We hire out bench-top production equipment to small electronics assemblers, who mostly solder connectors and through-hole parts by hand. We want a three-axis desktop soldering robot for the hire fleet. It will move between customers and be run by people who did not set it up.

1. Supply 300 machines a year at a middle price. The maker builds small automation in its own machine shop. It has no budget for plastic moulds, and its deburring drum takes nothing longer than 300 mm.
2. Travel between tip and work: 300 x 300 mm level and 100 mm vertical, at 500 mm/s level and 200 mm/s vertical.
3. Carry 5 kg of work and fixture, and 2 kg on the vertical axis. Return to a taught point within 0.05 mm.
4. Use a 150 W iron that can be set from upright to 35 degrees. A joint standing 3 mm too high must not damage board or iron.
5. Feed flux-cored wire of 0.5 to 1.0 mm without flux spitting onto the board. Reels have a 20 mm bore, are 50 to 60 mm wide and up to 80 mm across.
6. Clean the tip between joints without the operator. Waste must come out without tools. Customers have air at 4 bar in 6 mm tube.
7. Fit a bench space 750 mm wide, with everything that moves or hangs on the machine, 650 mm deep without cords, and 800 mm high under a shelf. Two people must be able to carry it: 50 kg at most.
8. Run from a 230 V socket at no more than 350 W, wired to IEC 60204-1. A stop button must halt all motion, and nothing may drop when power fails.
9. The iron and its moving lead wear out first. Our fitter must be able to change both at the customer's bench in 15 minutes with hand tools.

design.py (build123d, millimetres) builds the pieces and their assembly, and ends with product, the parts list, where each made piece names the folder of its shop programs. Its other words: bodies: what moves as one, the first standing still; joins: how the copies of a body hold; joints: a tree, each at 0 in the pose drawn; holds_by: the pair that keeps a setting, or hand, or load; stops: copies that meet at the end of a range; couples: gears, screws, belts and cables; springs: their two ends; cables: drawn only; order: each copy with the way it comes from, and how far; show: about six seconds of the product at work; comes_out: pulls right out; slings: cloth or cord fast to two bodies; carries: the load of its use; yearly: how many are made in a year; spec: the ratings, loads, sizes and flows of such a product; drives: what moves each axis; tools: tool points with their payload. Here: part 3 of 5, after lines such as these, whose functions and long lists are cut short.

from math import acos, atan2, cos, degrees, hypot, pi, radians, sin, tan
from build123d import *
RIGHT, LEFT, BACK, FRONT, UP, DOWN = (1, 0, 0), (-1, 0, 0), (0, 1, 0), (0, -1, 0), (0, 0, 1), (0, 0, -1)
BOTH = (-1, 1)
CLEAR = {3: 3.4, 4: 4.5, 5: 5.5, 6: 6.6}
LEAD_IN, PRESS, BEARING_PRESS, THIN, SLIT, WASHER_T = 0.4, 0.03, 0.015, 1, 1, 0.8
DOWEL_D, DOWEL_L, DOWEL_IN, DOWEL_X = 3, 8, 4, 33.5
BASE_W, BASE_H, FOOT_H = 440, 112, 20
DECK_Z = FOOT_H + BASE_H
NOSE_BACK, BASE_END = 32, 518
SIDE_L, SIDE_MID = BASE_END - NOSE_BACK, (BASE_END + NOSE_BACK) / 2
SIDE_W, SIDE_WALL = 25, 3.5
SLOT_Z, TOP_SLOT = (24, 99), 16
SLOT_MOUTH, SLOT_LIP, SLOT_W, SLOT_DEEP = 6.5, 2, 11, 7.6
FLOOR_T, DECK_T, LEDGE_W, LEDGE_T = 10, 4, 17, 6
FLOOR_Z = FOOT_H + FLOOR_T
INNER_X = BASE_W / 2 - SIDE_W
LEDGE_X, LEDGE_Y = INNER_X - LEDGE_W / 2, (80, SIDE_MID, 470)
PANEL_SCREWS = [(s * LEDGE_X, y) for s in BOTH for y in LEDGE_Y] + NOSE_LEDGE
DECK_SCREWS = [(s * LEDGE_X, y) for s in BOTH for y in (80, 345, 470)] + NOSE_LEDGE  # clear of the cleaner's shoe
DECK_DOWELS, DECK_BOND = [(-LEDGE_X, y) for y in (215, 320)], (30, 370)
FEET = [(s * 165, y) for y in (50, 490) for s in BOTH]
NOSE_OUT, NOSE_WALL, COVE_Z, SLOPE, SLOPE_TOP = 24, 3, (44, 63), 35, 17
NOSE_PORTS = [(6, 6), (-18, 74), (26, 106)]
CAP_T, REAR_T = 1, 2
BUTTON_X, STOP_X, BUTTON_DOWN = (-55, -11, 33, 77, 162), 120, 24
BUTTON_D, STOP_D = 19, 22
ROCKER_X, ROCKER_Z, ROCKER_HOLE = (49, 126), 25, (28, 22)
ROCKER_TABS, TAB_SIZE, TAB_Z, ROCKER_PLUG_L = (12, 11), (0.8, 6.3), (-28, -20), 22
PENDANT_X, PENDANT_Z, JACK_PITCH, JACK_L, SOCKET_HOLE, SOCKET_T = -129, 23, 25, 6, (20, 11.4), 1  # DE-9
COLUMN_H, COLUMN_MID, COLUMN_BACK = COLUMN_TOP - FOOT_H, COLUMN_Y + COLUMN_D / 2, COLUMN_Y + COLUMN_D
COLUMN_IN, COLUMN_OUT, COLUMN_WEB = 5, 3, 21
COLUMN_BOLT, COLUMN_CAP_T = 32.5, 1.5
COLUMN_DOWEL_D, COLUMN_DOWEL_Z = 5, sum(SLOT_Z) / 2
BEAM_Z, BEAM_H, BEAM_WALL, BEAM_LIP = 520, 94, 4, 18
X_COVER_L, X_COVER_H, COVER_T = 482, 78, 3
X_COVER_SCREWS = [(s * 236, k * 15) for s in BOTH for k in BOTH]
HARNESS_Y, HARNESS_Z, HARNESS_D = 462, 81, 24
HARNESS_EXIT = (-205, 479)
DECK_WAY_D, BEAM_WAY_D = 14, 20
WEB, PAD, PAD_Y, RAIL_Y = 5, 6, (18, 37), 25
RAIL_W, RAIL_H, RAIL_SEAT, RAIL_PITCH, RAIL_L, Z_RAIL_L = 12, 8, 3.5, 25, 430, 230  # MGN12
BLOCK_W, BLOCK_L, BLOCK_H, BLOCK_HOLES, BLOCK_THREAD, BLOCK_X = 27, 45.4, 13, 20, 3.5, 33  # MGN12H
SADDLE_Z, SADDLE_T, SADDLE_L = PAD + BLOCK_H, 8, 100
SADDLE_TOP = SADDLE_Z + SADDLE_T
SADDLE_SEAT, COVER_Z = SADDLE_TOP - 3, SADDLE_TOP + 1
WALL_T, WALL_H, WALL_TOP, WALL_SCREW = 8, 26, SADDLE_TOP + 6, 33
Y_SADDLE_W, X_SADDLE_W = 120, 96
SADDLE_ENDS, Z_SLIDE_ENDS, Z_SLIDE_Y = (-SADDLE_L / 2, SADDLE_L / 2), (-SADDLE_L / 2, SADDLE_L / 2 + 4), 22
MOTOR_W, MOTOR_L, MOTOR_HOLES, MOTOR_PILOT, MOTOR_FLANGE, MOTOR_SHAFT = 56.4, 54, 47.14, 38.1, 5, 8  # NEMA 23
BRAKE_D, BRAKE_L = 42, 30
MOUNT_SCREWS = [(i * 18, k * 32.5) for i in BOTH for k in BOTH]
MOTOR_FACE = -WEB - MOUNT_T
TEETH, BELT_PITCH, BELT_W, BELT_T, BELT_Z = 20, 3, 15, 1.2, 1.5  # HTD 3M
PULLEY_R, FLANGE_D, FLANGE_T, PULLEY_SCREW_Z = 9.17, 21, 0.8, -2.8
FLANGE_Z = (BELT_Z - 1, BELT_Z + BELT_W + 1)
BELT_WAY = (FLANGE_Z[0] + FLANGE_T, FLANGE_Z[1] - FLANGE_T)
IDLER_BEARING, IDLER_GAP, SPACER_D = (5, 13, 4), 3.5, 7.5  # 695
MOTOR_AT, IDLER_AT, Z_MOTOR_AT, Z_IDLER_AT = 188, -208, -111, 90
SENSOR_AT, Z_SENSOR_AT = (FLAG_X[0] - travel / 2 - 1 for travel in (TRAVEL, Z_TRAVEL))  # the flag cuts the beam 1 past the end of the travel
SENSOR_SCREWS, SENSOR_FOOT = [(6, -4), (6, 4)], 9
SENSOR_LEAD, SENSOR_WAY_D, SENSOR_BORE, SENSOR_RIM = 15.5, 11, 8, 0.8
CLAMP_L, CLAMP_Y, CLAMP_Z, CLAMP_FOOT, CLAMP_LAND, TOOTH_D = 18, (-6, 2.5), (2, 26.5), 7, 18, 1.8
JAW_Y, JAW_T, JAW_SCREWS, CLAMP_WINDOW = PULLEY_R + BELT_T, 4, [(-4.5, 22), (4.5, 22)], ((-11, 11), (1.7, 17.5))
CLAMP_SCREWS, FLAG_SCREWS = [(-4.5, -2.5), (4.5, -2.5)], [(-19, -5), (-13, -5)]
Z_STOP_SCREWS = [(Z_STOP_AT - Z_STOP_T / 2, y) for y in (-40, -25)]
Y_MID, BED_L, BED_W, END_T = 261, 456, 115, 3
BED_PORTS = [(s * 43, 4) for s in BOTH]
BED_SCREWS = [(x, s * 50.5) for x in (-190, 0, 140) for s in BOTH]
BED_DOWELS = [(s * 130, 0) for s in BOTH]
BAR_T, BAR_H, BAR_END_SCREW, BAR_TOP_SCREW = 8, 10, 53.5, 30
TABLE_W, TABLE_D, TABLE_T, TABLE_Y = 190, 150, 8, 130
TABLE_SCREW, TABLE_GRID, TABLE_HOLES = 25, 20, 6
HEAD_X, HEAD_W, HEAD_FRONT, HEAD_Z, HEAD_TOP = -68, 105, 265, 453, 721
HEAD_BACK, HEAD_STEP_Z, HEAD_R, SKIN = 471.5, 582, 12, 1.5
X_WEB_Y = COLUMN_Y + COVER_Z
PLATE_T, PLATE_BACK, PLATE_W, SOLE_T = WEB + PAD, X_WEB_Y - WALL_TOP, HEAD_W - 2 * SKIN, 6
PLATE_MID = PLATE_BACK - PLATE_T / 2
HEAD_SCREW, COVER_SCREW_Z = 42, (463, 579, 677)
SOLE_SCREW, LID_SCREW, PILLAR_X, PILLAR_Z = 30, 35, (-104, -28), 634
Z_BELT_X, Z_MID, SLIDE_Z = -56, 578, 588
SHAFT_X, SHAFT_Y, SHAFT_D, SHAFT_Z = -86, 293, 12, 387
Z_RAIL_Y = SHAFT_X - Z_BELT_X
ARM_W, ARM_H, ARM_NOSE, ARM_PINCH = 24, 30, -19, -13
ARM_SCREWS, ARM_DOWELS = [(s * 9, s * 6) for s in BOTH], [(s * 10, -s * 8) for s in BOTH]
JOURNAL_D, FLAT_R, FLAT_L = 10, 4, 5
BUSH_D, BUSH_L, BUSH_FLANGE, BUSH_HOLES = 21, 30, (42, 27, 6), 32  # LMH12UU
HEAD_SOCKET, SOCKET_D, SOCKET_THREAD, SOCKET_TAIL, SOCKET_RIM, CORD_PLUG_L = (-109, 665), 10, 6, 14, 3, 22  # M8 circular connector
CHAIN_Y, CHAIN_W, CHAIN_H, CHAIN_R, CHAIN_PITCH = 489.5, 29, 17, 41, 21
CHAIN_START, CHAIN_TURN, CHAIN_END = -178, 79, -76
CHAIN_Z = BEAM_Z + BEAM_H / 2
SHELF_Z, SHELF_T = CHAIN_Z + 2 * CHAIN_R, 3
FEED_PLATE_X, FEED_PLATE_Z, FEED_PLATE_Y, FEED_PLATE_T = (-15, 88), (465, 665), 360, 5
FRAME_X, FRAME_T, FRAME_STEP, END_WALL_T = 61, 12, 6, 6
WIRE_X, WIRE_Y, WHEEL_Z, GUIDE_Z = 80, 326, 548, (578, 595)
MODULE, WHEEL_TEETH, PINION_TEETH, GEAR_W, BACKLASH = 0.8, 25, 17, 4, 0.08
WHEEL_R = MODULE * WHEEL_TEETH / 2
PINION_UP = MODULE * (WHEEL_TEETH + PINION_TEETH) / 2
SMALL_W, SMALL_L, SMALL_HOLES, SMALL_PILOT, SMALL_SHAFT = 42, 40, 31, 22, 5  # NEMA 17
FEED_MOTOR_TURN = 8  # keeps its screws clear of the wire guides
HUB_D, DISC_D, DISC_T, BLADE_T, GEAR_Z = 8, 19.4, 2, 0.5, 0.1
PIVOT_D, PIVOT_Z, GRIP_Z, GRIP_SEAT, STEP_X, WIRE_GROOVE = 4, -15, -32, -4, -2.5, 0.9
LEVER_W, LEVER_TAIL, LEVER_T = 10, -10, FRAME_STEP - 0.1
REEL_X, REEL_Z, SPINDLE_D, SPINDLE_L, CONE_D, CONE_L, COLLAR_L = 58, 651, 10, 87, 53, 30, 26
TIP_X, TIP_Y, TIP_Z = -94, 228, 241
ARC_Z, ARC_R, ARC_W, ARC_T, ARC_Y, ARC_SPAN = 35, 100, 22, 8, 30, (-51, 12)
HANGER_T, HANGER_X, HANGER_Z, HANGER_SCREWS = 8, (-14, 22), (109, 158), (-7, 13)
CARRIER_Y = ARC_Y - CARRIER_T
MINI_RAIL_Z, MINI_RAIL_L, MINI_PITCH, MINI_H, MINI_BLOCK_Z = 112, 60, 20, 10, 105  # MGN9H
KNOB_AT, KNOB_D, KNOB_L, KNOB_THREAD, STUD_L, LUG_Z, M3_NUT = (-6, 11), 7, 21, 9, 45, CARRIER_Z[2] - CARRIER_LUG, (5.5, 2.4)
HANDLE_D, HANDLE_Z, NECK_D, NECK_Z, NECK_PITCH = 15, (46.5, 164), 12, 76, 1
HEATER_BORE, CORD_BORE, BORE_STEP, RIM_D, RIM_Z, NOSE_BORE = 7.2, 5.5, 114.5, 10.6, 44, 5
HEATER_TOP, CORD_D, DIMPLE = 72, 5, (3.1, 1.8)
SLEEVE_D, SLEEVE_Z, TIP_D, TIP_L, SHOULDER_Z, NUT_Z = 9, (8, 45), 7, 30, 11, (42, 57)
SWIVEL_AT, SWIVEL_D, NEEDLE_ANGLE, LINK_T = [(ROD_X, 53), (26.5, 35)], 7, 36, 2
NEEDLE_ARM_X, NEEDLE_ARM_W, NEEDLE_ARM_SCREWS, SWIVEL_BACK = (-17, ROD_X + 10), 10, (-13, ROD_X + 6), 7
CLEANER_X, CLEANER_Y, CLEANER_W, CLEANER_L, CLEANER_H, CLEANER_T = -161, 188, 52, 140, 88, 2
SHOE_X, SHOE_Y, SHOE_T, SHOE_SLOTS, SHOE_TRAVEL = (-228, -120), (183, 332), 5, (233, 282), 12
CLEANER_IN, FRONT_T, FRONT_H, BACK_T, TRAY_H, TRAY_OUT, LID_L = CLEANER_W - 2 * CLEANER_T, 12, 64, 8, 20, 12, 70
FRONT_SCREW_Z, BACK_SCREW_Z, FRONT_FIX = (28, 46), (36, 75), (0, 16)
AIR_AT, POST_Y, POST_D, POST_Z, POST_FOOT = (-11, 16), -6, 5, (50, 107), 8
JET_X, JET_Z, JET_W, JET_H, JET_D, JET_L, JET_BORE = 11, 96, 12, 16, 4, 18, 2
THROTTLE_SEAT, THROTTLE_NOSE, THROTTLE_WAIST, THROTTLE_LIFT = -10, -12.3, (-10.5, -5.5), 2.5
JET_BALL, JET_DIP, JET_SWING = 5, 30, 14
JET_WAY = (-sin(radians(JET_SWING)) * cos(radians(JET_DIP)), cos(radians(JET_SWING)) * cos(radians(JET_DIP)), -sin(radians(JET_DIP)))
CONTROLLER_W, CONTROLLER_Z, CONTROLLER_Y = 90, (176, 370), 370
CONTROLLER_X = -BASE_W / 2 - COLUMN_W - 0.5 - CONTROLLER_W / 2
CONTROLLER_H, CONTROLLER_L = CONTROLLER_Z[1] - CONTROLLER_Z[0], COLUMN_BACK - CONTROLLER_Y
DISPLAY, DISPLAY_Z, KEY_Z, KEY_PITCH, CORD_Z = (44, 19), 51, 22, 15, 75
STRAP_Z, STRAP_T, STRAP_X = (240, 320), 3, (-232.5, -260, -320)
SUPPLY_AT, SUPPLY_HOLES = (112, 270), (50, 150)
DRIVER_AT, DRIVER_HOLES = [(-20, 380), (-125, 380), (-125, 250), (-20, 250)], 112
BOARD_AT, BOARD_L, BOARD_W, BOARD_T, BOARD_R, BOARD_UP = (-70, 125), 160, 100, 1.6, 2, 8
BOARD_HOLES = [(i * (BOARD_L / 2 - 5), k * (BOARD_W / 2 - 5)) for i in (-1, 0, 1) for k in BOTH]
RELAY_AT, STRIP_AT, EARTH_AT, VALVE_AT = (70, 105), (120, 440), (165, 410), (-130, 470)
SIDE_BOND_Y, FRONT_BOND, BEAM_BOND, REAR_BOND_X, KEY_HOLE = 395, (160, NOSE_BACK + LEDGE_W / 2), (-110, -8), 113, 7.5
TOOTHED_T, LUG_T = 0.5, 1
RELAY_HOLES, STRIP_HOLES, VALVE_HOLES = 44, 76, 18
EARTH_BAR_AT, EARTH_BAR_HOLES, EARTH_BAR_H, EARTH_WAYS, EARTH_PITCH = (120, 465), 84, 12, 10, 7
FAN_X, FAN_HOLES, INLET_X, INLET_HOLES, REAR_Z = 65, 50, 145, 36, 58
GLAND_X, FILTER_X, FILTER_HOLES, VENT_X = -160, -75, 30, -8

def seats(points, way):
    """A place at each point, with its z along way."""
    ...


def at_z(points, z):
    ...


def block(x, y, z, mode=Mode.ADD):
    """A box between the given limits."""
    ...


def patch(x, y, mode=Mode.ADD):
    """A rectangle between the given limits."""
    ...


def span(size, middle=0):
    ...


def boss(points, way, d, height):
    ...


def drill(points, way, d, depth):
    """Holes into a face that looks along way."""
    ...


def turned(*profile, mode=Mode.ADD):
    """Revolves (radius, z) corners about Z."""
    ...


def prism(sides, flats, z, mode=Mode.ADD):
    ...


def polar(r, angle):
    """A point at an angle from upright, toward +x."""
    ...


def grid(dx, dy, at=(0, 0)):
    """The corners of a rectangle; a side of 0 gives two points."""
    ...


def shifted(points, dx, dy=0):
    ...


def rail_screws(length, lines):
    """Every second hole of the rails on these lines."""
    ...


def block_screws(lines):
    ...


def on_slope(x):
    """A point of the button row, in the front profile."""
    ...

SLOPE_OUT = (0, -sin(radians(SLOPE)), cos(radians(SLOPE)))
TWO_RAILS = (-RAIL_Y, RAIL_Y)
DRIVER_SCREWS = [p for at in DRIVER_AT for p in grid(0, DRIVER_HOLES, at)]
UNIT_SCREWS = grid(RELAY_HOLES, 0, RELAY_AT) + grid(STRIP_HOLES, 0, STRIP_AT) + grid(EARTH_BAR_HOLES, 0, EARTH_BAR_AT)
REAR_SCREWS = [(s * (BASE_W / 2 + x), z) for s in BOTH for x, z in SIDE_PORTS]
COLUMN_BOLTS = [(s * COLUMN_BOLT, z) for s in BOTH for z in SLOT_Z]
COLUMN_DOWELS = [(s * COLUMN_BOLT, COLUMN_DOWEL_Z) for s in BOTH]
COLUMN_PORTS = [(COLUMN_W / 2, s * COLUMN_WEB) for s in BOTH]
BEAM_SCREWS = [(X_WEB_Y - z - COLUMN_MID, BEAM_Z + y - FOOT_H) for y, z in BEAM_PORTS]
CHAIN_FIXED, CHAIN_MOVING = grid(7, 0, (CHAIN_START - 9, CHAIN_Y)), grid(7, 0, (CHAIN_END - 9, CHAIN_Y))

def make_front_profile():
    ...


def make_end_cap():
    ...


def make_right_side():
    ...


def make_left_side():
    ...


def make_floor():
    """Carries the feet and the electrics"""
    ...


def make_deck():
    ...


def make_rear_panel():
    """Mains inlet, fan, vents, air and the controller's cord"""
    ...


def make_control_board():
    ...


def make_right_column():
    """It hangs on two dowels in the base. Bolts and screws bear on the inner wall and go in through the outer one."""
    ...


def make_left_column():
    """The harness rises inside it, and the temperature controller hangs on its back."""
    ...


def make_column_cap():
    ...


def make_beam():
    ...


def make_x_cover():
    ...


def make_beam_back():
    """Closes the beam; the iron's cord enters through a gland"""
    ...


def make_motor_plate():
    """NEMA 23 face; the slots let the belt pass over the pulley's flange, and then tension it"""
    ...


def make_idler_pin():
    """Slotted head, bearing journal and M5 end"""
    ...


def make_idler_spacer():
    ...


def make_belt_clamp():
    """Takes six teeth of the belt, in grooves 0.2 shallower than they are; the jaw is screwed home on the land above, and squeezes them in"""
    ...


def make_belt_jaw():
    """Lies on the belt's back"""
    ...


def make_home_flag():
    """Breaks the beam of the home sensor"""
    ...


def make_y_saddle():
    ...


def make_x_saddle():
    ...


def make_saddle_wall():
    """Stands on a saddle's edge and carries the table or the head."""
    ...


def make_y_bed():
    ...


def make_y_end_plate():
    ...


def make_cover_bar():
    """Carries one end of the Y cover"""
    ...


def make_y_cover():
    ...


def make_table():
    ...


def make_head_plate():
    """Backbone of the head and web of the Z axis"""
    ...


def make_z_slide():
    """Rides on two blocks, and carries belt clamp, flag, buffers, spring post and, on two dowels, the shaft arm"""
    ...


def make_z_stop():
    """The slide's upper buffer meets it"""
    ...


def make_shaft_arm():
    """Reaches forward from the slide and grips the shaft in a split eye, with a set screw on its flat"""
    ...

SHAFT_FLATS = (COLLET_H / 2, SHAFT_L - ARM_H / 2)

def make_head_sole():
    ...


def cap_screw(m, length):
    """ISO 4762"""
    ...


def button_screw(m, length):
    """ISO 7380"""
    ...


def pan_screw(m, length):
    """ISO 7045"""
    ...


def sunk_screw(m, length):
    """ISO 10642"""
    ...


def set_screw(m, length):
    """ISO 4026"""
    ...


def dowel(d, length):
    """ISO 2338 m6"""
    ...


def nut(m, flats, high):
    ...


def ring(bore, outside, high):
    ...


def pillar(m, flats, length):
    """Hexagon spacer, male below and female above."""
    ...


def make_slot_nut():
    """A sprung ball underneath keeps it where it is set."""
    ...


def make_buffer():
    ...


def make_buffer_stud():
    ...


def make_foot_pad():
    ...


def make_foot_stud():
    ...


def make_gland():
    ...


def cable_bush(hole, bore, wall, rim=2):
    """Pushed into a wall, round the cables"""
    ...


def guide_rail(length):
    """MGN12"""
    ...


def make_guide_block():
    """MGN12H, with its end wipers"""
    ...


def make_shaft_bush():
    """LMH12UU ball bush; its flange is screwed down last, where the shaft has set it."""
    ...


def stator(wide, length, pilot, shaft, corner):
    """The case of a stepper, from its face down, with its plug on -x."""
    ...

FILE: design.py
def rotor(wide, length, shaft, out):
    """The shaft has a flat on +x."""
    r, drum = shaft / 2, 0.23 * wide
    with BuildPart() as part:
        turned((0, 3.1 - length), (r, 3.1 - length), (r, 10.1 - length), (drum, 10.1 - length), (drum, -10.1), (r, -10.1), (r, out - 0.5), (r - 0.5, out), (0, out))
        block((r - 0.5, r), span(shaft), (2.5, out), Mode.SUBTRACT)
    return part.part


def make_axis_motor():
    with BuildPart() as part:
        stator(MOTOR_W, MOTOR_L, MOTOR_PILOT, MOTOR_SHAFT, 2)
        with BuildSketch(Plane.XY.offset(-MOTOR_FLANGE)):
            with Locations(*grid(MOTOR_W, MOTOR_W)):
                RectangleRounded(19, 19, 4)
        extrude(amount=-MOTOR_L, mode=Mode.SUBTRACT)
        drill(at_z(grid(MOTOR_HOLES, MOTOR_HOLES), 0), UP, 5.1, MOTOR_FLANGE)
    return part.part


def make_z_motor():
    """The same stepper, with its shaft let out at the back for the brake."""
    with BuildPart() as part:
        add(make_axis_motor())
        drill([(0, 0, 0)], UP, MOTOR_SHAFT + 0.06, MOTOR_L)
    return part.part


def make_z_rotor():
    with BuildPart() as part:
        add(rotor(MOTOR_W, MOTOR_L, MOTOR_SHAFT, 21))
        boss([(0, 0, 4 - MOTOR_L)], DOWN, MOTOR_SHAFT, BRAKE_L)
        boss([(0, 0, 8 - MOTOR_L - BRAKE_L)], DOWN, BRAKE_D - 6, 4)
    return part.part


def make_z_brake():
    """Closed without current: 1 N m, or 105 N at the belt, against 30 N of slide and rated load"""
    r, bore = BRAKE_D / 2, MOTOR_SHAFT / 2 + 0.5
    with BuildPart() as part:
        turned((0, -BRAKE_L), (r - 1, -BRAKE_L), (r, 1 - BRAKE_L), (r, 0), (bore, 0), (bore, 8.2 - BRAKE_L), (r - 2, 8.2 - BRAKE_L), (r - 2, 2 - BRAKE_L), (0, 2 - BRAKE_L))
    return part.part


def make_feed_motor():
    with BuildPart() as part:
        stator(SMALL_W, SMALL_L, SMALL_PILOT, SMALL_SHAFT, 4)
        drill(at_z(grid(SMALL_HOLES, SMALL_HOLES), 0), UP, 3, 4.5)
    return part.part


def pulley_grooves():
    with BuildSketch(Plane.XY.offset(BELT_WAY[0])) as grooves:
        with PolarLocations(PULLEY_R - 0.35, TEETH):
            Circle(TOOTH_D / 2)
    extrude(grooves.sketch, BELT_WAY[1] - BELT_WAY[0], mode=Mode.SUBTRACT)


def make_idler():
    """Toothed like the pulley, and bored for two 695 bearings."""
    (low, high), rim, r, lip = FLANGE_Z, FLANGE_D / 2, (IDLER_BEARING[1] - BEARING_PRESS) / 2, IDLER_BEARING[1] / 2 - 1
    with BuildPart() as part:
        turned((lip, low), (rim, low), (rim, BELT_WAY[0]), (PULLEY_R, BELT_WAY[0]), (PULLEY_R, BELT_WAY[1]), (rim, BELT_WAY[1]), (rim, high),
               (r + LEAD_IN, high), (r, high - LEAD_IN), (r, IDLER_GAP), (lip, IDLER_GAP))
        pulley_grooves()
    return part.part


def make_pulley():
    (low, high), rim = FLANGE_Z, FLANGE_D / 2
    with BuildPart() as part:
        turned((0, -6), (8, -6), (8, low), (rim, low), (rim, BELT_WAY[0]), (PULLEY_R, BELT_WAY[0]), (PULLEY_R, BELT_WAY[1]), (rim, BELT_WAY[1]), (rim, high), (0, high))
        pulley_grooves()
        drill([(0, 0, high)], UP, MOTOR_SHAFT, high + 6)
        drill([(8, 0, PULLEY_SCREW_Z)], RIGHT, 4, 8)
    return part.part


def belt(centres):
    """The back of a toothed belt; its teeth lie in the pulley's and the clamp's grooves"""
    with BuildPart() as part:
        with BuildSketch():
            SlotCenterToCenter(centres, 2 * (PULLEY_R + BELT_T))
            SlotCenterToCenter(centres, 2 * PULLEY_R, mode=Mode.SUBTRACT)
        extrude(amount=BELT_W)
    return part.part


def make_home_sensor():
    with BuildPart() as part:
        block((-3, SENSOR_FOOT), span(13.4), (0, 2.5))
        block(span(6), span(13.4), (0, 12))
        block(span(6), span(6), (4, 12), Mode.SUBTRACT)
        drill(at_z(SENSOR_SCREWS, 2.5), UP, 3.2, 2.5)
    return part.part


def make_drag_chain():
    """Lies on the beam, turns up and runs back to the head; the origin is under its fixed end."""
    turn, end, low, high = CHAIN_TURN - CHAIN_START, CHAIN_END - CHAIN_START, CHAIN_H / 2, CHAIN_H / 2 + 2 * CHAIN_R
    lower, upper = round(turn / CHAIN_PITCH), round((turn - end) / CHAIN_PITCH)
    pins = [(turn * k / lower, low) for k in range(lower)] + shifted([polar(CHAIN_R, 180 - 30 * k) for k in range(6)], turn, low + CHAIN_R)
    pins += [(turn + (end - turn) * k / upper, high) for k in range(upper + 1)]
    links = [(Vector(a), Vector(b)) for a, b in zip(pins, pins[1:])]
    with BuildSketch() as inner:
        for a, b in links:
            SlotCenterPoint((a + b) / 2, b, CHAIN_H - 0.4)
    with BuildSketch() as outer:
        for a, b in links[::2]:
            SlotCenterPoint((a + b) / 2, a + (b - a) * 0.98, CHAIN_H)
        with Locations(*pins):
            Circle(2, mode=Mode.SUBTRACT)
    with BuildSketch() as bars:
        with Locations(*[Location((a + b) / 2, degrees(atan2(b.Y - a.Y, b.X - a.X))) for a, b in links]):
            with GridLocations(0, CHAIN_H - 2.4, 1, 2):
                Rectangle(CHAIN_PITCH - 6, 1.6)
    with BuildPart() as part:
        extrude(Plane.XZ * bars.sketch, CHAIN_W / 2 - 2, both=True)
        for s in BOTH:
            extrude(Plane.XZ.offset(s * (CHAIN_W / 2 - 2.5)) * inner.sketch, 1.5, dir=(0, -s, 0))
            extrude(Plane.XZ.offset(s * (CHAIN_W / 2 - 1)) * outer.sketch, 1, dir=(0, -s, 0))
        for x, z in ((0, 0), (end, 2 * CHAIN_R)):
            block((x - 16, x + 1), span(CHAIN_W - 3), (z, z + 2))
            drill(at_z(grid(7, 0, (x - 9, 0)), z + 2), UP, CLEAR[3], 2)
    return part.part


# Panel parts; the panel's face is z = 0

def make_button():
    with BuildPart() as part:
        turned((0, -26), (8, -26), (8, -16), (BUTTON_D / 2, -16), (BUTTON_D / 2, 0), (11, 0), (11, 0.6), (9.5, 1.8), (7.8, 1.8), (7.8, 1), (7.4, 1), (7.4, 1.8), (0, 1.8))
        for s in BOTH:
            block(span(0.6, 4 * s), span(2.8), (-31, -26))
    return part.part


def make_stop_collar():
    with BuildPart() as part:
        turned((0, -16), (STOP_D / 2, -16), (STOP_D / 2, 0), (19, 0), (19, 1.5), (14, 2), (13, 8), (0, 8))
    return part.part


def make_stop_head():
    with BuildPart() as part:
        turned((0, 8), (9, 8), (9, 11), (14, 12), (15, 13.5), (15, 19), (13.5, 21.5), (8, 23), (0, 23.5))
    return part.part


def make_stop_contacts():
    with BuildPart() as part:
        boss([(0, 0, -NOSE_WALL)], DOWN, 29, 14)
        block(span(22), span(26), (-42, -17))
        drill([(0, 0, -NOSE_WALL)], UP, STOP_D, 14)
    return part.part


def rocker_tabs(mode, tight=0):
    for x, y in grid(*ROCKER_TABS):
        block(span(TAB_SIZE[0] - tight, x), span(TAB_SIZE[1], y), TAB_Z, mode)


def make_rocker_case():
    """KCD4; a barb on each side snaps in behind the panel."""
    wide, high = ROCKER_HOLE[0] - 0.2, ROCKER_HOLE[1] - 0.2
    with BuildPart() as part:
        with BuildSketch():
            RectangleRounded(wide, high, 0.5)
        extrude(amount=-20)
        block(span(31), span(25.5), (0, 2.5))
        block(span(22), span(17), (-2, 2.5), Mode.SUBTRACT)
        for s in BOTH:
            block((s * (wide / 2 - 0.8), s * (wide / 2 - 2.2)), span(10), (-16, -0.5), Mode.SUBTRACT)
            with BuildSketch(Plane.XZ):
                Polygon(*[(s * wide / 2, -9), (s * (wide / 2 + 0.5), -NOSE_WALL), (s * wide / 2, -NOSE_WALL)][::s], align=None)
            extrude(amount=3, both=True)
        rocker_tabs(Mode.ADD)
    return part.part


def make_rocker_plug():
    """Four 6.3 receptacles in one insulating housing, which covers the tabs"""
    with BuildPart() as part:
        block(span(20), span(20.5), (TAB_Z[1] - ROCKER_PLUG_L, TAB_Z[1]))
        rocker_tabs(Mode.SUBTRACT, PRESS)
    return part.part


def make_rocker_key():
    with BuildPart() as part:
        with BuildSketch(Plane.XZ):
            Polygon((-11, -2), (11, -2), (11, 6.5), (0, 3.6), (-11, 3), align=None)
        extrude(amount=8.5, both=True)
    return part.part


def make_pendant_socket():
    """DE-9; its flange lies on the panel's face, so that the plug goes right home."""
    with BuildPart() as part:
        block(span(30.8), span(12.5), (0, SOCKET_T))
        for size, depth in (((19.2, 10.7), -NOSE_WALL), ((14, 6), -11), ((16.5, 8.2), SOCKET_T + JACK_L)):
            with BuildSketch():
                RectangleRounded(*size, 2.5)
            extrude(amount=depth)
        drill(at_z(grid(JACK_PITCH, 0), SOCKET_T), UP, 3.2, SOCKET_T)
    return part.part


def make_pendant_plug():
    with BuildPart() as part:
        with BuildSketch(Plane.XY.offset(6)):
            RectangleRounded(33, 15, 3)
        extrude(amount=14)
        with BuildSketch(Plane.XY.offset(20)):
            RectangleRounded(19, 15, 3)
        with BuildSketch(Plane.XY.offset(38)):
            RectangleRounded(11, 11, 3)
        loft()
        with BuildSketch():
            RectangleRounded(18, 9.6, 3)
        extrude(amount=6)
        with BuildSketch():
            RectangleRounded(16.6, 8.3, 2.5)
        extrude(amount=JACK_L, mode=Mode.SUBTRACT)
        drill(at_z(grid(JACK_PITCH, 0), 20), UP, 3.2, 14)
    return part.part


# Electrics and air; each stands on z = 0

def make_supply():
    """215 x 115 x 30, with its terminals at the front."""
    with BuildPart() as part:
        block(span(115), span(215), (0, 30))
        block(span(111), (-107.5, -92), (8, 30), Mode.SUBTRACT)
        block(span(86), (-105, -92), (8, 20))
        with Locations((0, 5, 30)):
            with GridLocations(0, 12, 1, 14):
                Box(90, 4, 2, mode=Mode.SUBTRACT)
        drill(at_z(grid(*SUPPLY_HOLES), 0), DOWN, 4, 5)
    return part.part


def make_driver():
    """DM542 case: 118 x 75.5 x 34."""
    with BuildPart() as part:
        block(span(75.5), span(DRIVER_HOLES + 6), (0, 3))
        block((-37.75, 24), span(102), (3, 34))
        block((24, 37.75), span(102), (3, 16))
        with Locations((-9, 0, 34)):
            with GridLocations(7, 0, 7, 1):
                Box(4, 102, 12, mode=Mode.SUBTRACT)
        drill(at_z(grid(0, DRIVER_HOLES), 3), UP, CLEAR[4], 3)
    return part.part


def make_driver_terminals():
    """Signals at the front, supply and motor at the back."""
    with BuildPart() as part:
        block((25, 37), span(86), (16, 18))
        for y in (-26, 26):
            block((25, 37), span(32, y), (18, 31))
            drill([(31, y + 5 * k - 12.5, 31) for k in range(6)], UP, 3, 3)
    return part.part


def footed(size, pitch, m):
    """A case on a foot with two screw holes."""
    with BuildPart() as part:
        block(span(size[0]), span(size[1]), (0, size[2]))
        block(span(pitch + 2.5 * m), span(min(size[1], 16)), (0, 3))
        drill(at_z(grid(pitch, 0), 3), UP, CLEAR[m], 3)
    return part.part


def make_relay():
    return footed((32, 28, 36), RELAY_HOLES, 4)


def make_terminal_strip():
    with BuildPart() as part:
        add(footed((66, 22, 18), STRIP_HOLES, 4))
        with Locations((0, 0, 18)):
            with GridLocations(11, 0, 6, 1):
                Box(9, 22, 14, mode=Mode.SUBTRACT)
    return part.part


def make_earth_bar():
    """One clamp for each conductor."""
    with BuildPart() as part:
        add(footed((EARTH_WAYS * EARTH_PITCH + 2, 10, EARTH_BAR_H), EARTH_BAR_HOLES, 4))
        with Locations((0, 0, EARTH_BAR_H)):
            with GridLocations(EARTH_PITCH, 0, EARTH_WAYS, 1):
                Hole(2, 4)
    return part.part


def make_valve():
    """Ports for 6 mm tube at both ends, coil on top."""
    with BuildPart() as part:
        block(span(26), span(30), (0, 14))
        boss([(0, 0, 14)], UP, 11, 4)
        block(span(12), span(22), (18, 44))
        for s in BOTH:
            boss([(0, s * 15, 7)], (0, s, 0), 11, 8)
            drill([(0, s * 23, 7)], (0, s, 0), 6, 8)
        drill(at_z(grid(VALVE_HOLES, 0), 14), UP, CLEAR[3], 14)
    return part.part


def make_earth_lug():
    with BuildPart() as part:
        with BuildSketch():
            Circle(4.5)
            patch((-14, 0), span(5))
            Circle(2.15, mode=Mode.SUBTRACT)
        extrude(amount=LUG_T)
    return part.part


def make_fan():
    with BuildPart() as part:
        with BuildSketch():
            RectangleRounded(60, 60, 4)
            Circle(28.5, mode=Mode.SUBTRACT)
            Circle(13)
            with PolarLocations(20, 7):
                Rectangle(19, 5, rotation=20)
        extrude(amount=15)
        drill(at_z(grid(FAN_HOLES, FAN_HOLES), 15), UP, 4, 15)
    return part.part


def make_inlet():
    """IEC C14 with fuse drawer and filter."""
    with BuildPart() as part:
        with BuildSketch():
            RectangleRounded(27.6, 33.6, 2.2)
        extrude(amount=-42)
        with BuildSketch():
            RectangleRounded(44, 38, 4)
        extrude(amount=3)
        block(span(24), (-3, 14), (-12, 3), Mode.SUBTRACT)
        for x in (-7, 0, 7):
            block(span(2, x), span(4, 4 if x else 8), (-12, 0))
        block(span(24), (-14, -6), (3, 4))
        drill(at_z(grid(INLET_HOLES, 0), 3), UP, CLEAR[3], 3)
    return part.part


def make_air_filter():
    """Regulator with water separator; its outlet passes through the panel."""
    with BuildPart() as part:
        block(span(40), span(30), (0, 30))
        boss([(0, 15, 16)], BACK, 24, 26)
        boss([(0, -15, 16)], FRONT, 26, 40)
        boss([(20, 0, 16)], RIGHT, 12, 14)
        boss([(0, 0, 0)], DOWN, 11, 12)
        drill([(0, 0, -12)], DOWN, 6, 10)
        drill([(34, 0, 16)], RIGHT, 6, 10)
        drill(at_z(grid(FILTER_HOLES, 0), 0), DOWN, 4, 8)
    return part.part


def make_straight_fitting():
    """M5, for 6 mm tube."""
    with BuildPart() as part:
        turned((1, -3.5), (2.5, -3.5), (2.5, 0), (4.8, 0), (4.8, 11), (5, 11), (5, 15), (3, 15), (3, 4), (1, 4))
    return part.part


def make_elbow_fitting():
    """M5, for 6 mm tube, which leaves along x."""
    with BuildPart() as part:
        turned((0, -3.5), (2.5, -3.5), (2.5, 0), (5, 0), (5, 13), (3.5, 15), (0, 15))
        prism(6, 10, (0, 3))
        boss([(0, 0, 9)], RIGHT, 9.6, 10)
        drill([(10, 0, 9)], RIGHT, 6, 7)
        drill([(0, 0, -3.5)], DOWN, 2, 13)
        drill([(3, 0, 9)], RIGHT, 2, 3.5)
    return part.part


def make_jet():
    """M5 ball nozzle, aimed at the tip and on down into the box."""
    ball = (0, JET_BALL, 0)
    with BuildPart() as part:
        boss([(0, 0, 0)], FRONT, 5, 3.5)
        with BuildSketch(Plane.ZX):
            RegularPolygon(4.5, 6, major_radius=False)
        extrude(amount=JET_BALL - 1)
        with Locations(ball):
            Sphere(3.8)
        boss([ball], JET_WAY, JET_D, JET_L)
        drill([(0, -3.5, 0)], FRONT, JET_BORE + 0.6, JET_BALL + 4)
        drill([Vector(ball) + Vector(JET_WAY) * JET_L], JET_WAY, JET_BORE, JET_L)
    return part.part


def make_needle_valve():
    """A cartridge with its own seat: air enters by its nose, and leaves by the cross hole in its waist. Its coated thread goes on below the waist, and seals there."""
    waist, nose = THROTTLE_WAIST, THROTTLE_NOSE
    with BuildPart() as part:
        turned((0.8, nose), (2.5, nose), (2.5, waist[0]), (1.8, waist[0]), (1.8, waist[1]), (2.5, waist[1]), (2.5, 0), (4, 0), (4, 2),
               (1.5, 2), (1.5, -4), (1.3, -4), (1.3, THROTTLE_SEAT), (0.8, THROTTLE_SEAT))
        drill([(0, 2.5, -JET_H / 2)], BACK, JET_BORE, 5)
    return part.part


def make_valve_needle():
    tip, knob = THROTTLE_SEAT - 1.2 + THROTTLE_LIFT, 2.2 + THROTTLE_LIFT
    with BuildPart() as part:
        turned((0, tip), (1, tip + 1.5), (1, -1.2), (1.5, -1.2), (1.5, knob), (3, knob), (3, knob + 2.5), (0, knob + 2.5))
    return part.part


# Iron and its controller

def make_tip():
    """Iron-plated copper, bored for the heater."""
    r = TIP_D / 2
    with BuildPart() as part:
        turned((0, 0), (0.7, 0), (2.3, SLEEVE_Z[0]), (2.3, SHOULDER_Z), (r, SHOULDER_Z), (r, TIP_L), (2.05, TIP_L), (2.05, 15), (0, 14))
    return part.part


def make_heater():
    """Coil and sensor in a stainless tube, with flange and connector."""
    r, low, high = TIP_D / 2, HANDLE_Z[0] - 1, HANDLE_Z[0]
    with BuildPart() as part:
        turned((0, 15.5), (2, 15.5), (2, TIP_L), (r, TIP_L), (r, low), (RIM_D / 2, low), (RIM_D / 2, high), (r, high), (r, 56), (3, 56), (3, HEATER_TOP), (0, HEATER_TOP))
    return part.part

def make_controller_case():
    """The controller lies on its back, with y upward; its face is z = 0."""
    middle = sum(CONTROLLER_Z) / 2
    with BuildPart() as part:
        with BuildSketch(Plane.XY.offset(-2)):
            RectangleRounded(CONTROLLER_W, CONTROLLER_H, 2)
        extrude(amount=2 - CONTROLLER_L)
        drill([(x - CONTROLLER_X, z - middle, -CONTROLLER_L) for x in STRAP_X[1:] for z in STRAP_Z], DOWN, 5, 8)
        boss([(0, s * CORD_Z, -CONTROLLER_L) for s in BOTH], DOWN, 16, 14)
        with Locations((-CONTROLLER_W / 2, 0, -CONTROLLER_L / 2)):
            with GridLocations(0, 10, 1, 12):
                Box(2, 3, 60, mode=Mode.SUBTRACT)
    return part.part


def make_controller_face():
    with BuildPart() as part:
        with BuildSketch():
            RectangleRounded(CONTROLLER_W, CONTROLLER_H, 2)
        extrude(amount=-2)
        block(span(DISPLAY[0]), span(DISPLAY[1], DISPLAY_Z), (-1, 0), Mode.SUBTRACT)
    return part.part


def make_controller_display():
    with BuildPart() as part:
        block(span(DISPLAY[0]), span(DISPLAY[1], DISPLAY_Z), (-1, 0.2))
    return part.part


def make_controller_key():
    with BuildPart() as part:
        with BuildSketch():
            RectangleRounded(11, 12, 1.5)
        extrude(amount=2)
    return part.part


def make_controller_screw():
    with BuildPart() as part:
        turned((0, 0), (2.6, 0), (2.3, 1), (1.2, 1.6), (0, 1.6))
        prism(6, 1.8, (0.6, 1.6), Mode.SUBTRACT)
    return part.part


# Places

def frame(at, x_way, z_way):
    return Location(Plane(at, x_dir=x_way, z_dir=z_way))


def facing(x, y, z):
    """z toward the operator, y upward."""
    return frame((x, y, z), RIGHT, FRONT)


def on(place, points, z, way=UP):
    """Seats at points of a place's plane."""
    return [place * seat for seat in seats(at_z(points, z), way)]


WORLD, BASE = Location(), Pos(0, 0, FOOT_H)
REAR_Y, OUTER_X = BASE_END + REAR_T, BASE_W / 2
REAR, BEAM_BACK = facing(0, REAR_Y, FOOT_H), facing(0, COLUMN_BACK + REAR_T, BEAM_Z)
COLUMNS = [Pos(s * OUTER_X, COLUMN_MID, FOOT_H) for s in BOTH]
END_CAPS = [frame((x, 0, FOOT_H), BACK, RIGHT) for x in (-OUTER_X - CAP_T, OUTER_X)]
BUTTONS = [BASE * frame(on_slope(x), RIGHT, SLOPE_OUT) for x in BUTTON_X]
STOP = BASE * frame(on_slope(STOP_X), RIGHT, SLOPE_OUT)
ROCKERS = [facing(x, 0, FOOT_H + ROCKER_Z) for x in ROCKER_X]
PENDANT = facing(PENDANT_X, 0, FOOT_H + PENDANT_Z)
PLUG = PENDANT * Pos(0, 0, SOCKET_T)
GLANDS = [frame((GLAND_X, REAR_Y, FOOT_H + REAR_Z), LEFT, BACK), frame((GLAND_X, COLUMN_BACK + REAR_T, BEAM_Z), LEFT, BACK)]
INLET, FILTER = (frame((x, REAR_Y, FOOT_H + REAR_Z), LEFT, BACK) for x in (INLET_X, FILTER_X))
BOARD = Pos(*BOARD_AT, FLOOR_Z + BOARD_UP)
CONTROLLER = facing(CONTROLLER_X, CONTROLLER_Y, sum(CONTROLLER_Z) / 2)

# The three belt axes in the order Y, X, Z: web, saddle, rail length, rail lines, motor, idler and sensor
Y_AXIS, X_AXIS, Z_AXIS = frame((0, Y_MID, DECK_Z + WEB), BACK, UP), facing(0, X_WEB_Y, BEAM_Z), frame((Z_BELT_X, PLATE_BACK - WEB, Z_MID), DOWN, FRONT)
AXES = [Y_AXIS, X_AXIS, Z_AXIS]
SADDLES = [Y_AXIS * Pos(TABLE_Y - Y_MID, 0, 0), X_AXIS * Pos(HEAD_X, 0, 0), Z_AXIS * Pos(Z_MID - SLIDE_Z, 0, 0)]
RAIL_LENGTHS, RAIL_LINES = [RAIL_L, RAIL_L, Z_RAIL_L], [TWO_RAILS, TWO_RAILS, [Z_RAIL_Y]]
MOTORS = [axis * Pos(x, 0, 0) for axis, x in zip(AXES, (MOTOR_AT, MOTOR_AT, Z_MOTOR_AT))]
IDLERS = [axis * Pos(x, 0, 0) for axis, x in zip(AXES, (IDLER_AT, IDLER_AT, Z_IDLER_AT))]
SENSORS = [axis * Pos(x, 0, 0) for axis, x in zip(AXES, (SENSOR_AT, SENSOR_AT, Z_SENSOR_AT))]
MOTOR_CASES = [motor * Pos(0, 0, MOTOR_FACE) * Rot(0, 0, turn) for motor, turn in zip(MOTORS, (0, 0, 180))]
BUFFERS = [place * frame((x, y, SADDLE_Z + SADDLE_T / 2), UP, out) for place, lines, ends in zip(SADDLES, RAIL_LINES, (SADDLE_ENDS, SADDLE_ENDS, Z_SLIDE_ENDS))
           for x, out in zip(ends, (LEFT, RIGHT)) for y in lines]
JAWS = [place * facing(0, JAW_Y + JAW_T, 0) for place in SADDLES]
BRAKE = MOTOR_CASES[2] * Pos(0, 0, -MOTOR_L)
MOTOR_SEATS = [p for place in MOTORS for p in on(place, grid(MOTOR_HOLES, MOTOR_HOLES), MOTOR_FACE - MOTOR_FLANGE, DOWN)]
BEARING_Z = (IDLER_GAP, 2 * IDLER_GAP + IDLER_BEARING[2])
WALLS = [place * Rot(0, 0, turn) * Pos(0, wide / 2, WALL_TOP) for place, wide in zip(SADDLES, (Y_SADDLE_W, X_SADDLE_W)) for turn in (0, 180)]
BED_ENDS = [Y_AXIS * Rot(0, 0, turn) * frame((BED_L / 2, 0, 0), BACK, RIGHT) for turn in (180, 0)]
COVER_BARS = [Y_AXIS * Rot(0, 0, turn) * Pos(0, -BED_L / 2, COVER_Z) for turn in (-90, 90)]
TABLE = Pos(0, TABLE_Y, DECK_Z + WEB + WALL_TOP)

# Earth points on floor, sides, front profile, beam, rear panel and deck; each lug's tail lies along -x
EARTHS = [Pos(*EARTH_AT, FLOOR_Z), *[frame((*at, FLOOR_Z + LEDGE_T), FRONT, UP) for at in grid(2 * LEDGE_X, 0, (0, SIDE_BOND_Y)) + [FRONT_BOND]],
          X_AXIS * frame((*BEAM_BOND, -WEB), RIGHT, DOWN), REAR * frame((REAR_BOND_X, REAR_Z, REAR_T), FRONT, UP), frame((*DECK_BOND, DECK_Z - DECK_T), LEFT, DOWN)]
LUG_TOPS = [place * Pos(0, 0, TOOTHED_T + LUG_T) for place in EARTHS]

FEED = frame((FRAME_X + FRAME_T, WIRE_Y, WHEEL_Z), BACK, RIGHT)
FEED_MOTOR = FEED * Pos(WHEEL_R, PINION_UP, 0) * Rot(0, 0, -90)
FEED_CASE = FEED_MOTOR * Pos(0, 0, -FRAME_T) * Rot(0, 0, FEED_MOTOR_TURN)
BLADE_WHEEL, PRESSURE_WHEEL = (FEED * Pos(s * WHEEL_R, 0, GEAR_Z) * Rot(0, 0, turn * 360 / WHEEL_TEETH) for s, turn in ((1, 0.75), (-1, 0.25)))
LEVER = FEED * Pos(-WHEEL_R, 0, 0.05 - FRAME_STEP)
GRIP_LINE = LEVER * frame((GRIP_SEAT, GRIP_Z, LEVER_T / 2), BACK, RIGHT)
REEL = facing(REEL_X, FEED_PLATE_Y, REEL_Z)

IRON = Pos(TIP_X, TIP_Y, TIP_Z)
CORD_SOCKETS = [facing(HEAD_SOCKET[0], PLATE_BACK - PLATE_T, HEAD_SOCKET[1]), IRON * Pos(0, 0, HANDLE_Z[1])]
CORD_PLUGS = [place * Pos(0, 0, SOCKET_RIM) for place in CORD_SOCKETS]
CARRIER, ARC, HANGER = (IRON * facing(0, y, ARC_Z) for y in (ARC_Y, ARC_Y + ARC_T, ARC_Y + ARC_T + HANGER_T))
MINI_RAIL = IRON * frame((0, CARRIER_Y, MINI_RAIL_Z), UP, FRONT)
SWIVELS = [IRON * Pos(x, 0, z) * Rot(0, turn, 0) for (x, z), turn in zip(SWIVEL_AT, (0, NEEDLE_ANGLE))]
LINK_ENDS = [Vector(x, SWIVEL_BACK, z) for x, z in SWIVEL_AT]
NEEDLE_WAY = (sin(radians(NEEDLE_ANGLE)), 0, cos(radians(NEEDLE_ANGLE)))

CLEANER = Pos(CLEANER_X, CLEANER_Y, DECK_Z + SHOE_T)
JET_BLOCK = CLEANER * Pos(0, POST_Y, JET_Z)
JET = JET_BLOCK * Pos(JET_X, JET_W / 2, 0)
THROTTLE = JET_BLOCK * Pos(JET_X, 0, JET_H / 2)
ELBOW = CLEANER * frame((AIR_AT[0], 0, AIR_AT[1]), RIGHT, FRONT)
AIR_FITTINGS = [CLEANER * frame((AIR_AT[0], FRONT_T / 2, 0), RIGHT, DOWN), JET_BLOCK * frame((JET_X, 0, -JET_H / 2), RIGHT, DOWN)]
CLEANER_SIDE_SCREWS = [(FRONT_T / 2, z) for z in FRONT_SCREW_Z] + [(CLEANER_L - BACK_T / 2, z) for z in BACK_SCREW_Z]


def each(piece, places):
    return [place * piece for place in places]


if __name__ == "__main__":
    cap3, cap4 = ({length: cap_screw(m, length) for length in lengths} for m, lengths in ((3, (5, 6, 8, 10, 16, 20)), (4, (5, 6, 10, 12, 14, 16, 20, 30))))
    button3, button4 = ({length: button_screw(m, length) for length in lengths} for m, lengths in ((3, (4, 5, 6, 8, 10)), (4, (6, 8, 10, 12))))
    sunk3, sunk4 = ({length: sunk_screw(m, length) for length in (10, 12, 14, 16)} for m in (3, 4))
    rocker_case, rocker_key, small_dowel = make_rocker_case(), make_rocker_key(), dowel(DOWEL_D, DOWEL_L)
    assembly = Compound(children=[
        # Base
        Pos(0, SIDE_MID, FOOT_H) * make_floor(),  # Floor-1
        Pos(-OUTER_X, SIDE_MID, FOOT_H) * make_left_side(),  # Left side-1
        Pos(OUTER_X, SIDE_MID, FOOT_H) * make_right_side(),  # Right side-1
        BASE * make_front_profile(),  # Front profile-1
        *each(sunk_screw(5, 16), on(BASE, PANEL_SCREWS, 0, DOWN)),  # Floor screw
        *each(make_end_cap(), END_CAPS),  # End cap
        *each(button3[8], on(END_CAPS[0], NOSE_PORTS, 0, DOWN) + on(END_CAPS[1], NOSE_PORTS, CAP_T)),  # End cap screw
        *each(make_foot_pad(), on(WORLD, FEET, 0)),  # Foot pad
        *each(make_foot_stud(), on(WORLD, FEET, 0)),  # Foot stud
        *each(nut(8, 13, 6.8), on(BASE, FEET, 0, DOWN)),  # Foot nut
        Pos(0, SIDE_MID, DECK_Z - DECK_T) * make_deck(),  # Deck-1
        Pos(0, Y_MID + SENSOR_AT + SENSOR_LEAD, DECK_Z - DECK_T) * cable_bush(DECK_WAY_D, SENSOR_BORE + 1, DECK_T),  # Deck bush-1
        *each(sunk4[10], on(WORLD, DECK_SCREWS, DECK_Z)),  # Deck screw
        *each(small_dowel, on(WORLD, DECK_DOWELS, DECK_Z - DOWEL_L) + on(Y_AXIS, BED_DOWELS, -WEB - DECK_T)),  # Deck dowel
        REAR * make_rear_panel(),  # Rear panel-1
        *each(button4[10], on(REAR, REAR_SCREWS, 0, DOWN)),  # Rear panel screw
        # Panel
        *each(make_button(), BUTTONS),  # Button
        *each(nut(BUTTON_D, 22, 3), [place * Pos(0, 0, -NOSE_WALL - 3) for place in BUTTONS]),  # Button nut
        STOP * make_stop_collar(),  # Stop collar-1
        STOP * make_stop_head(),  # Stop head-1
        STOP * make_stop_contacts(),  # Stop contacts-1
        ROCKERS[0] * rocker_case,  # Feeder switch-1
        ROCKERS[0] * rocker_key,  # Green rocker-1
        ROCKERS[1] * rocker_case,  # Mains switch-1
        ROCKERS[1] * Rot(0, 0, 180) * rocker_key,  # Red rocker-1
        *each(make_rocker_plug(), ROCKERS),  # Rocker plug
        PENDANT * make_pendant_socket(),  # Pendant socket-1
        *each(pillar(3, 4.7, JACK_L), on(PLUG, grid(JACK_PITCH, 0), 0)),  # Jack screw
        *each(nut(3, 5.5, 1.5), on(PENDANT, grid(JACK_PITCH, 0), -NOSE_WALL, DOWN)),  # Jack nut
        PLUG * make_pendant_plug(),  # Pendant plug-1
        *each(pan_screw(3, 18), on(PLUG, grid(JACK_PITCH, 0), 20)),  # Plug screw
        # Electrics and air
        Pos(*SUPPLY_AT, FLOOR_Z) * make_supply(),  # Supply-1
        *each(cap4[14], on(BASE, grid(*SUPPLY_HOLES, SUPPLY_AT), 0, DOWN)),  # Supply screw
        *each(make_driver(), [Pos(*at, FLOOR_Z) for at in DRIVER_AT]),  # Driver
        *each(make_driver_terminals(), [Pos(*at, FLOOR_Z) for at in DRIVER_AT]),  # Driver terminals
        Pos(*RELAY_AT, FLOOR_Z) * make_relay(),  # Motor relay-1
        Pos(*STRIP_AT, FLOOR_Z) * make_terminal_strip(),  # Terminal strip-1
        Pos(*EARTH_BAR_AT, FLOOR_Z) * make_earth_bar(),  # Earth bar-1
        *each(cap4[10], on(WORLD, DRIVER_SCREWS + UNIT_SCREWS, FLOOR_Z + 3)),  # Unit screw
        *each(ring(4.3, 8, TOOTHED_T), EARTHS),  # Toothed washer
        *each(make_earth_lug(), [place * Pos(0, 0, TOOTHED_T) for place in EARTHS]),  # Earth lug
        LUG_TOPS[0] * cap4[10],  # Earth screw-1
        *each(cap4[6], LUG_TOPS[1:5]),  # Bond screw
        EARTHS[5] * frame((0, 0, -REAR_T), RIGHT, DOWN) * button4[8],  # Panel bond screw-1
        LUG_TOPS[5] * nut(4, 7, 3.2),  # Bond nut-1
        LUG_TOPS[6] * cap4[5],  # Deck bond screw-1
        Pos(*VALVE_AT, FLOOR_Z) * Rot(0, 0, 90) * make_valve(),  # Air valve-1
        *each(cap3[20], on(WORLD, grid(0, VALVE_HOLES, VALVE_AT), FLOOR_Z + 14)),  # Valve screw
        *each(pillar(3, 5.5, BOARD_UP), on(BOARD, BOARD_HOLES, -BOARD_UP)),  # Board pillar
        BOARD * make_control_board(),  # Control board-1
        *each(button3[6], on(BOARD, BOARD_HOLES, BOARD_T)),  # Board screw
        REAR * Pos(FAN_X, REAR_Z, REAR_T) * make_fan(),  # Fan-1
        *each(button4[10], on(REAR, grid(FAN_HOLES, FAN_HOLES, (FAN_X, REAR_Z)), 0, DOWN)),  # Fan screw
        INLET * make_inlet(),  # Mains inlet-1
        *each(button3[8], on(INLET, grid(INLET_HOLES, 0), 3)),  # Inlet screw
        *each(nut(3, *M3_NUT), on(INLET, grid(INLET_HOLES, 0), -REAR_T, DOWN)),  # Inlet nut
        FILTER * make_air_filter(),  # Air regulator-1
        *each(button4[8], on(FILTER, grid(FILTER_HOLES, 0), -REAR_T, DOWN)),  # Regulator screw
        *each(make_gland(), GLANDS),  # Gland
        *each(nut(12, 18, 6), [place * Pos(0, 0, -REAR_T - 6) for place in GLANDS]),  # Gland nut
        # Bridge
        COLUMNS[0] * make_left_column(),  # Left column-1
        COLUMNS[1] * make_right_column(),  # Right column-1
        *each(dowel(COLUMN_DOWEL_D, DOWEL_L), [c * seat for c, s in zip(COLUMNS, BOTH) for seat in seats([(-s * SIDE_WALL, y, z) for y, z in COLUMN_DOWELS], (s, 0, 0))]),  # Column dowel
        *each(cable_bush(HARNESS_D, HARNESS_D - 4, COLUMN_IN), seats([(-INNER_X, HARNESS_Y, HARNESS_Z), (-OUTER_X, HARNESS_Y, BEAM_Z)], LEFT)),  # Harness bush
        *each(make_slot_nut(), [frame((s * (OUTER_X - SLOT_LIP), COLUMN_MID + y, FOOT_H + z), BACK, (s, 0, 0)) for s in BOTH for y, z in COLUMN_BOLTS]),  # Slot nut
        *each(make_slot_nut(), [frame((TOP_SLOT - OUTER_X, y, DECK_Z - SLOT_LIP), BACK, UP) for y in SHOE_SLOTS]),  # Slot nut
        *each(cap_screw(6, 12), [c * seat for c, s in zip(COLUMNS, BOTH) for seat in seats([(s * COLUMN_IN, y, z) for y, z in COLUMN_BOLTS], (s, 0, 0))]),  # Column bolt
        *each(cap4[16], [c * seat for c, s in zip(COLUMNS, BOTH) for seat in seats([(s * COLUMN_IN, y, z) for y, z in BEAM_SCREWS], (s, 0, 0))]),  # Beam screw
        *each(make_column_cap(), [c * Pos(0, 0, COLUMN_H) * Rot(0, 0, turn) for c, turn in zip(COLUMNS, (180, 0))]),  # Column cap
        *each(button4[8], [p for c, s in zip(COLUMNS, BOTH) for p in on(c, [(s * x, y) for x, y in COLUMN_PORTS], COLUMN_H + COLUMN_CAP_T)]),  # Column cap screw
        X_AXIS * make_beam(),  # Beam-1
        Pos(*HARNESS_EXIT, CHAIN_Z - BEAM_WALL) * cable_bush(BEAM_WAY_D, 17, BEAM_WALL),  # Beam bush-1
        X_AXIS * Pos(0, 0, COVER_Z) * make_x_cover(),  # X cover-1
        *each(pan_screw(4, 8), on(X_AXIS, X_COVER_SCREWS, COVER_Z + COVER_T)),  # X cover screw
        BEAM_BACK * make_beam_back(),  # Beam back-1
        *each(button4[6], on(BEAM_BACK, X_COVER_SCREWS, 0, DOWN)),  # Beam back screw
        Pos(CHAIN_START, CHAIN_Y, CHAIN_Z) * make_drag_chain(),  # Drag chain-1
        *each(button3[5], on(WORLD, CHAIN_FIXED, CHAIN_Z + 2) + on(WORLD, CHAIN_MOVING, SHELF_Z + 2)),  # Chain screw
        # Belt axes
        *each(guide_rail(RAIL_L), [axis * Pos(0, y, PAD) for axis in AXES[:2] for y in TWO_RAILS]),  # Rail
        Z_AXIS * Pos(0, Z_RAIL_Y, PAD) * guide_rail(Z_RAIL_L),  # Z rail-1
        *each(cap3[10], [p for axis, length, lines in zip(AXES, RAIL_LENGTHS, RAIL_LINES) for p in on(axis, rail_screws(length, lines), PAD + RAIL_SEAT)]),  # Rail screw
        *each(make_guide_block(), [place * Pos(s * BLOCK_X, y, PAD) for place, lines in zip(SADDLES, RAIL_LINES) for y in lines for s in BOTH]),  # Guide block
        *each(cap3[8], [p for place, lines in zip(SADDLES, RAIL_LINES) for p in on(place, block_screws(lines), SADDLE_SEAT)]),  # Block screw
        *each(make_buffer(), BUFFERS),  # Buffer
        *each(make_buffer_stud(), BUFFERS),  # Buffer stud
        *each(make_axis_motor(), MOTOR_CASES[:2]),  # Axis motor
        *each(rotor(MOTOR_W, MOTOR_L, MOTOR_SHAFT, 21), [place * Pos(0, 0, MOTOR_FACE) for place in MOTORS[:2]]),  # Axis rotor
        MOTOR_CASES[2] * make_z_motor(),  # Z motor-1
        MOTORS[2] * Pos(0, 0, MOTOR_FACE) * make_z_rotor(),  # Z rotor-1
        BRAKE * make_z_brake(),  # Z brake-1
        *each(make_pulley(), MOTORS),  # Pulley
        *each(set_screw(4, 4), [place * frame((MOTOR_SHAFT / 2 + 3.5, 0, PULLEY_SCREW_Z), BACK, RIGHT) for place in MOTORS]),  # Pulley screw
        *each(make_motor_plate(), [place * Pos(0, 0, MOTOR_FACE) for place in MOTORS]),  # Motor plate
        *each(ring(4.3, 9, WASHER_T), MOTOR_SEATS),  # Motor washer
        *each(cap4[10], [place * Pos(0, 0, WASHER_T) for place in MOTOR_SEATS]),  # Motor screw
        *each(cap4[12], [p for place in MOTORS for p in on(place, MOUNT_SCREWS, MOTOR_FACE, DOWN)]),  # Tension screw
        *each(make_idler(), IDLERS),  # Idler
        *each(ring(IDLER_BEARING[0], 7.6, IDLER_BEARING[2]), [place * Pos(0, 0, z) for place in IDLERS for z in BEARING_Z]),  # Inner ring
        *each(ring(7.7, *IDLER_BEARING[1:]), [place * Pos(0, 0, z) for place in IDLERS for z in BEARING_Z]),  # Outer ring
        *each(make_idler_spacer(), [place * Pos(0, 0, z - IDLER_GAP) for place in IDLERS for z in BEARING_Z]),  # Idler spacer
        *each(make_idler_pin(), IDLERS),  # Idler pin
        *each(belt(MOTOR_AT - IDLER_AT), [axis * Pos((MOTOR_AT + IDLER_AT) / 2, 0, BELT_Z) for axis in AXES[:2]]),  # Belt
        Z_AXIS * Pos((Z_MOTOR_AT + Z_IDLER_AT) / 2, 0, BELT_Z) * belt(Z_IDLER_AT - Z_MOTOR_AT),  # Z belt-1
        *each(make_belt_clamp(), SADDLES),  # Belt clamp
        *each(make_belt_jaw(), JAWS),  # Belt jaw
        *each(button3[10], [p for place in JAWS for p in on(place, JAW_SCREWS, 0, DOWN)]),  # Jaw screw
        *each(cap3[10], [p for place in SADDLES for p in on(place, CLAMP_SCREWS, SADDLE_SEAT)]),  # Belt clamp screw
        *each(make_home_flag(), [place * Pos(0, 0, SADDLE_Z) * Rot(180, 0, 0) for place in SADDLES]),  # Home flag
        *each(button3[6], [p for place in SADDLES for p in on(place, FLAG_SCREWS, SADDLE_Z - THIN, DOWN)]),  # Flag screw
        *each(make_home_sensor(), SENSORS),  # Home sensor
        *each(cable_bush(SENSOR_WAY_D, SENSOR_BORE, WEB, SENSOR_RIM), [p for place in SENSORS for p in on(place, [(SENSOR_LEAD, 0)], 0, DOWN)]),  # Sensor bush
        *each(button3[6], [p for place in SENSORS for p in on(place, SENSOR_SCREWS, 2.5)]),  # Sensor screw
        SADDLES[0] * Pos(0, 0, SADDLE_Z) * make_y_saddle(),  # Y saddle-1
        SADDLES[1] * Pos(0, 0, SADDLE_Z) * make_x_saddle(),  # X saddle-1
        SADDLES[2] * Pos(0, 0, SADDLE_Z) * make_z_slide(),  # Z slide-1
        *each(make_saddle_wall(), WALLS),  # Saddle wall
        *each(small_dowel, [p for place in WALLS[::2] for p in on(place, grid(2 * DOWEL_X, 0, (0, WALL_T / 2)), -DOWEL_IN)]),  # Dowel
        *each(sunk4[16], [p for place in WALLS for p in on(place, grid(2 * WALL_SCREW, 0, (0, WALL_T)), SADDLE_Z + SADDLE_T / 2 - WALL_TOP, BACK)]),  # Wall screw
        # Y module and table
        Y_AXIS * make_y_bed(),  # Y bed-1
        *each(cap4[10], on(Y_AXIS, BED_SCREWS, 0)),  # Bed screw
        *each(make_y_end_plate(), BED_ENDS),  # Y end plate
        *each(pan_screw(4, 10), [p for place in BED_ENDS for p in on(place, BED_PORTS, END_T)]),  # End plate screw
        *each(make_cover_bar(), COVER_BARS),  # Cover bar
        *each(pan_screw(3, 10), [p for place in BED_ENDS for p in on(place, grid(2 * BAR_END_SCREW, 0, (0, COVER_Z - BAR_H / 2)), END_T)]),  # Bar screw
        Y_AXIS * Pos(0, 0, COVER_Z) * make_y_cover(),  # Y cover-1
        *each(sunk3[10], on(Y_AXIS, grid(BED_L - BAR_T, 2 * BAR_TOP_SCREW), COVER_Z + COVER_T)),  # Y cover screw
        TABLE * make_table(),  # Table-1
        *each(sunk4[16], on(TABLE, grid(Y_SADDLE_W + WALL_T, 2 * TABLE_SCREW), TABLE_T)),  # Table screw
        # Head
        Z_AXIS * make_head_plate(),  # Head plate-1
        *each(cap4[20], on(facing(HEAD_X, PLATE_BACK, BEAM_Z), grid(2 * HEAD_SCREW, X_SADDLE_W + WALL_T), PLATE_T)),  # Head screw
        Pos(HEAD_X, HEAD_FRONT + SKIN, HEAD_Z) * make_head_sole(),  # Head sole-1
        *each(sunk4[12], on(WORLD, grid(2 * SOLE_SCREW, 0, (HEAD_X, PLATE_MID)), HEAD_Z, DOWN)),  # Sole screw
        Pos(SHAFT_X, SHAFT_Y, HEAD_Z + SOLE_T) * make_shaft_bush(),  # Shaft bush-1
        *each(cap4[12], on(WORLD, grid(BUSH_HOLES, 0, (SHAFT_X, SHAFT_Y)), HEAD_Z + SOLE_T + BUSH_FLANGE[2])),  # Bush screw
        Z_AXIS * make_z_stop(),  # Z stop-1
        *each(cap4[30], on(Z_AXIS, Z_STOP_SCREWS, SADDLE_TOP)),  # Z stop screw
        Pos(SHAFT_X, SHAFT_Y, SLIDE_Z - ARM_H / 2) * make_shaft_arm(),  # Shaft arm-1
        *each(cap4[16], on(SADDLES[2], shifted(ARM_SCREWS, 0, Z_RAIL_Y), SADDLE_Z + 4, DOWN)),  # Arm screw
        *each(small_dowel, on(SADDLES[2], shifted(ARM_DOWELS, 0, Z_RAIL_Y), SADDLE_TOP - DOWEL_IN)),  # Arm dowel
        frame((SHAFT_X - FLAT_R - 8, SHAFT_Y, SHAFT_Z + SHAFT_FLATS[1]), BACK, LEFT) * set_screw(4, 8),  # Arm set screw-1
        frame((SHAFT_X + ARM_W / 2, SHAFT_Y + ARM_PINCH, SLIDE_Z), BACK, RIGHT) * cap_screw(5, 20),  # Arm pinch screw-1
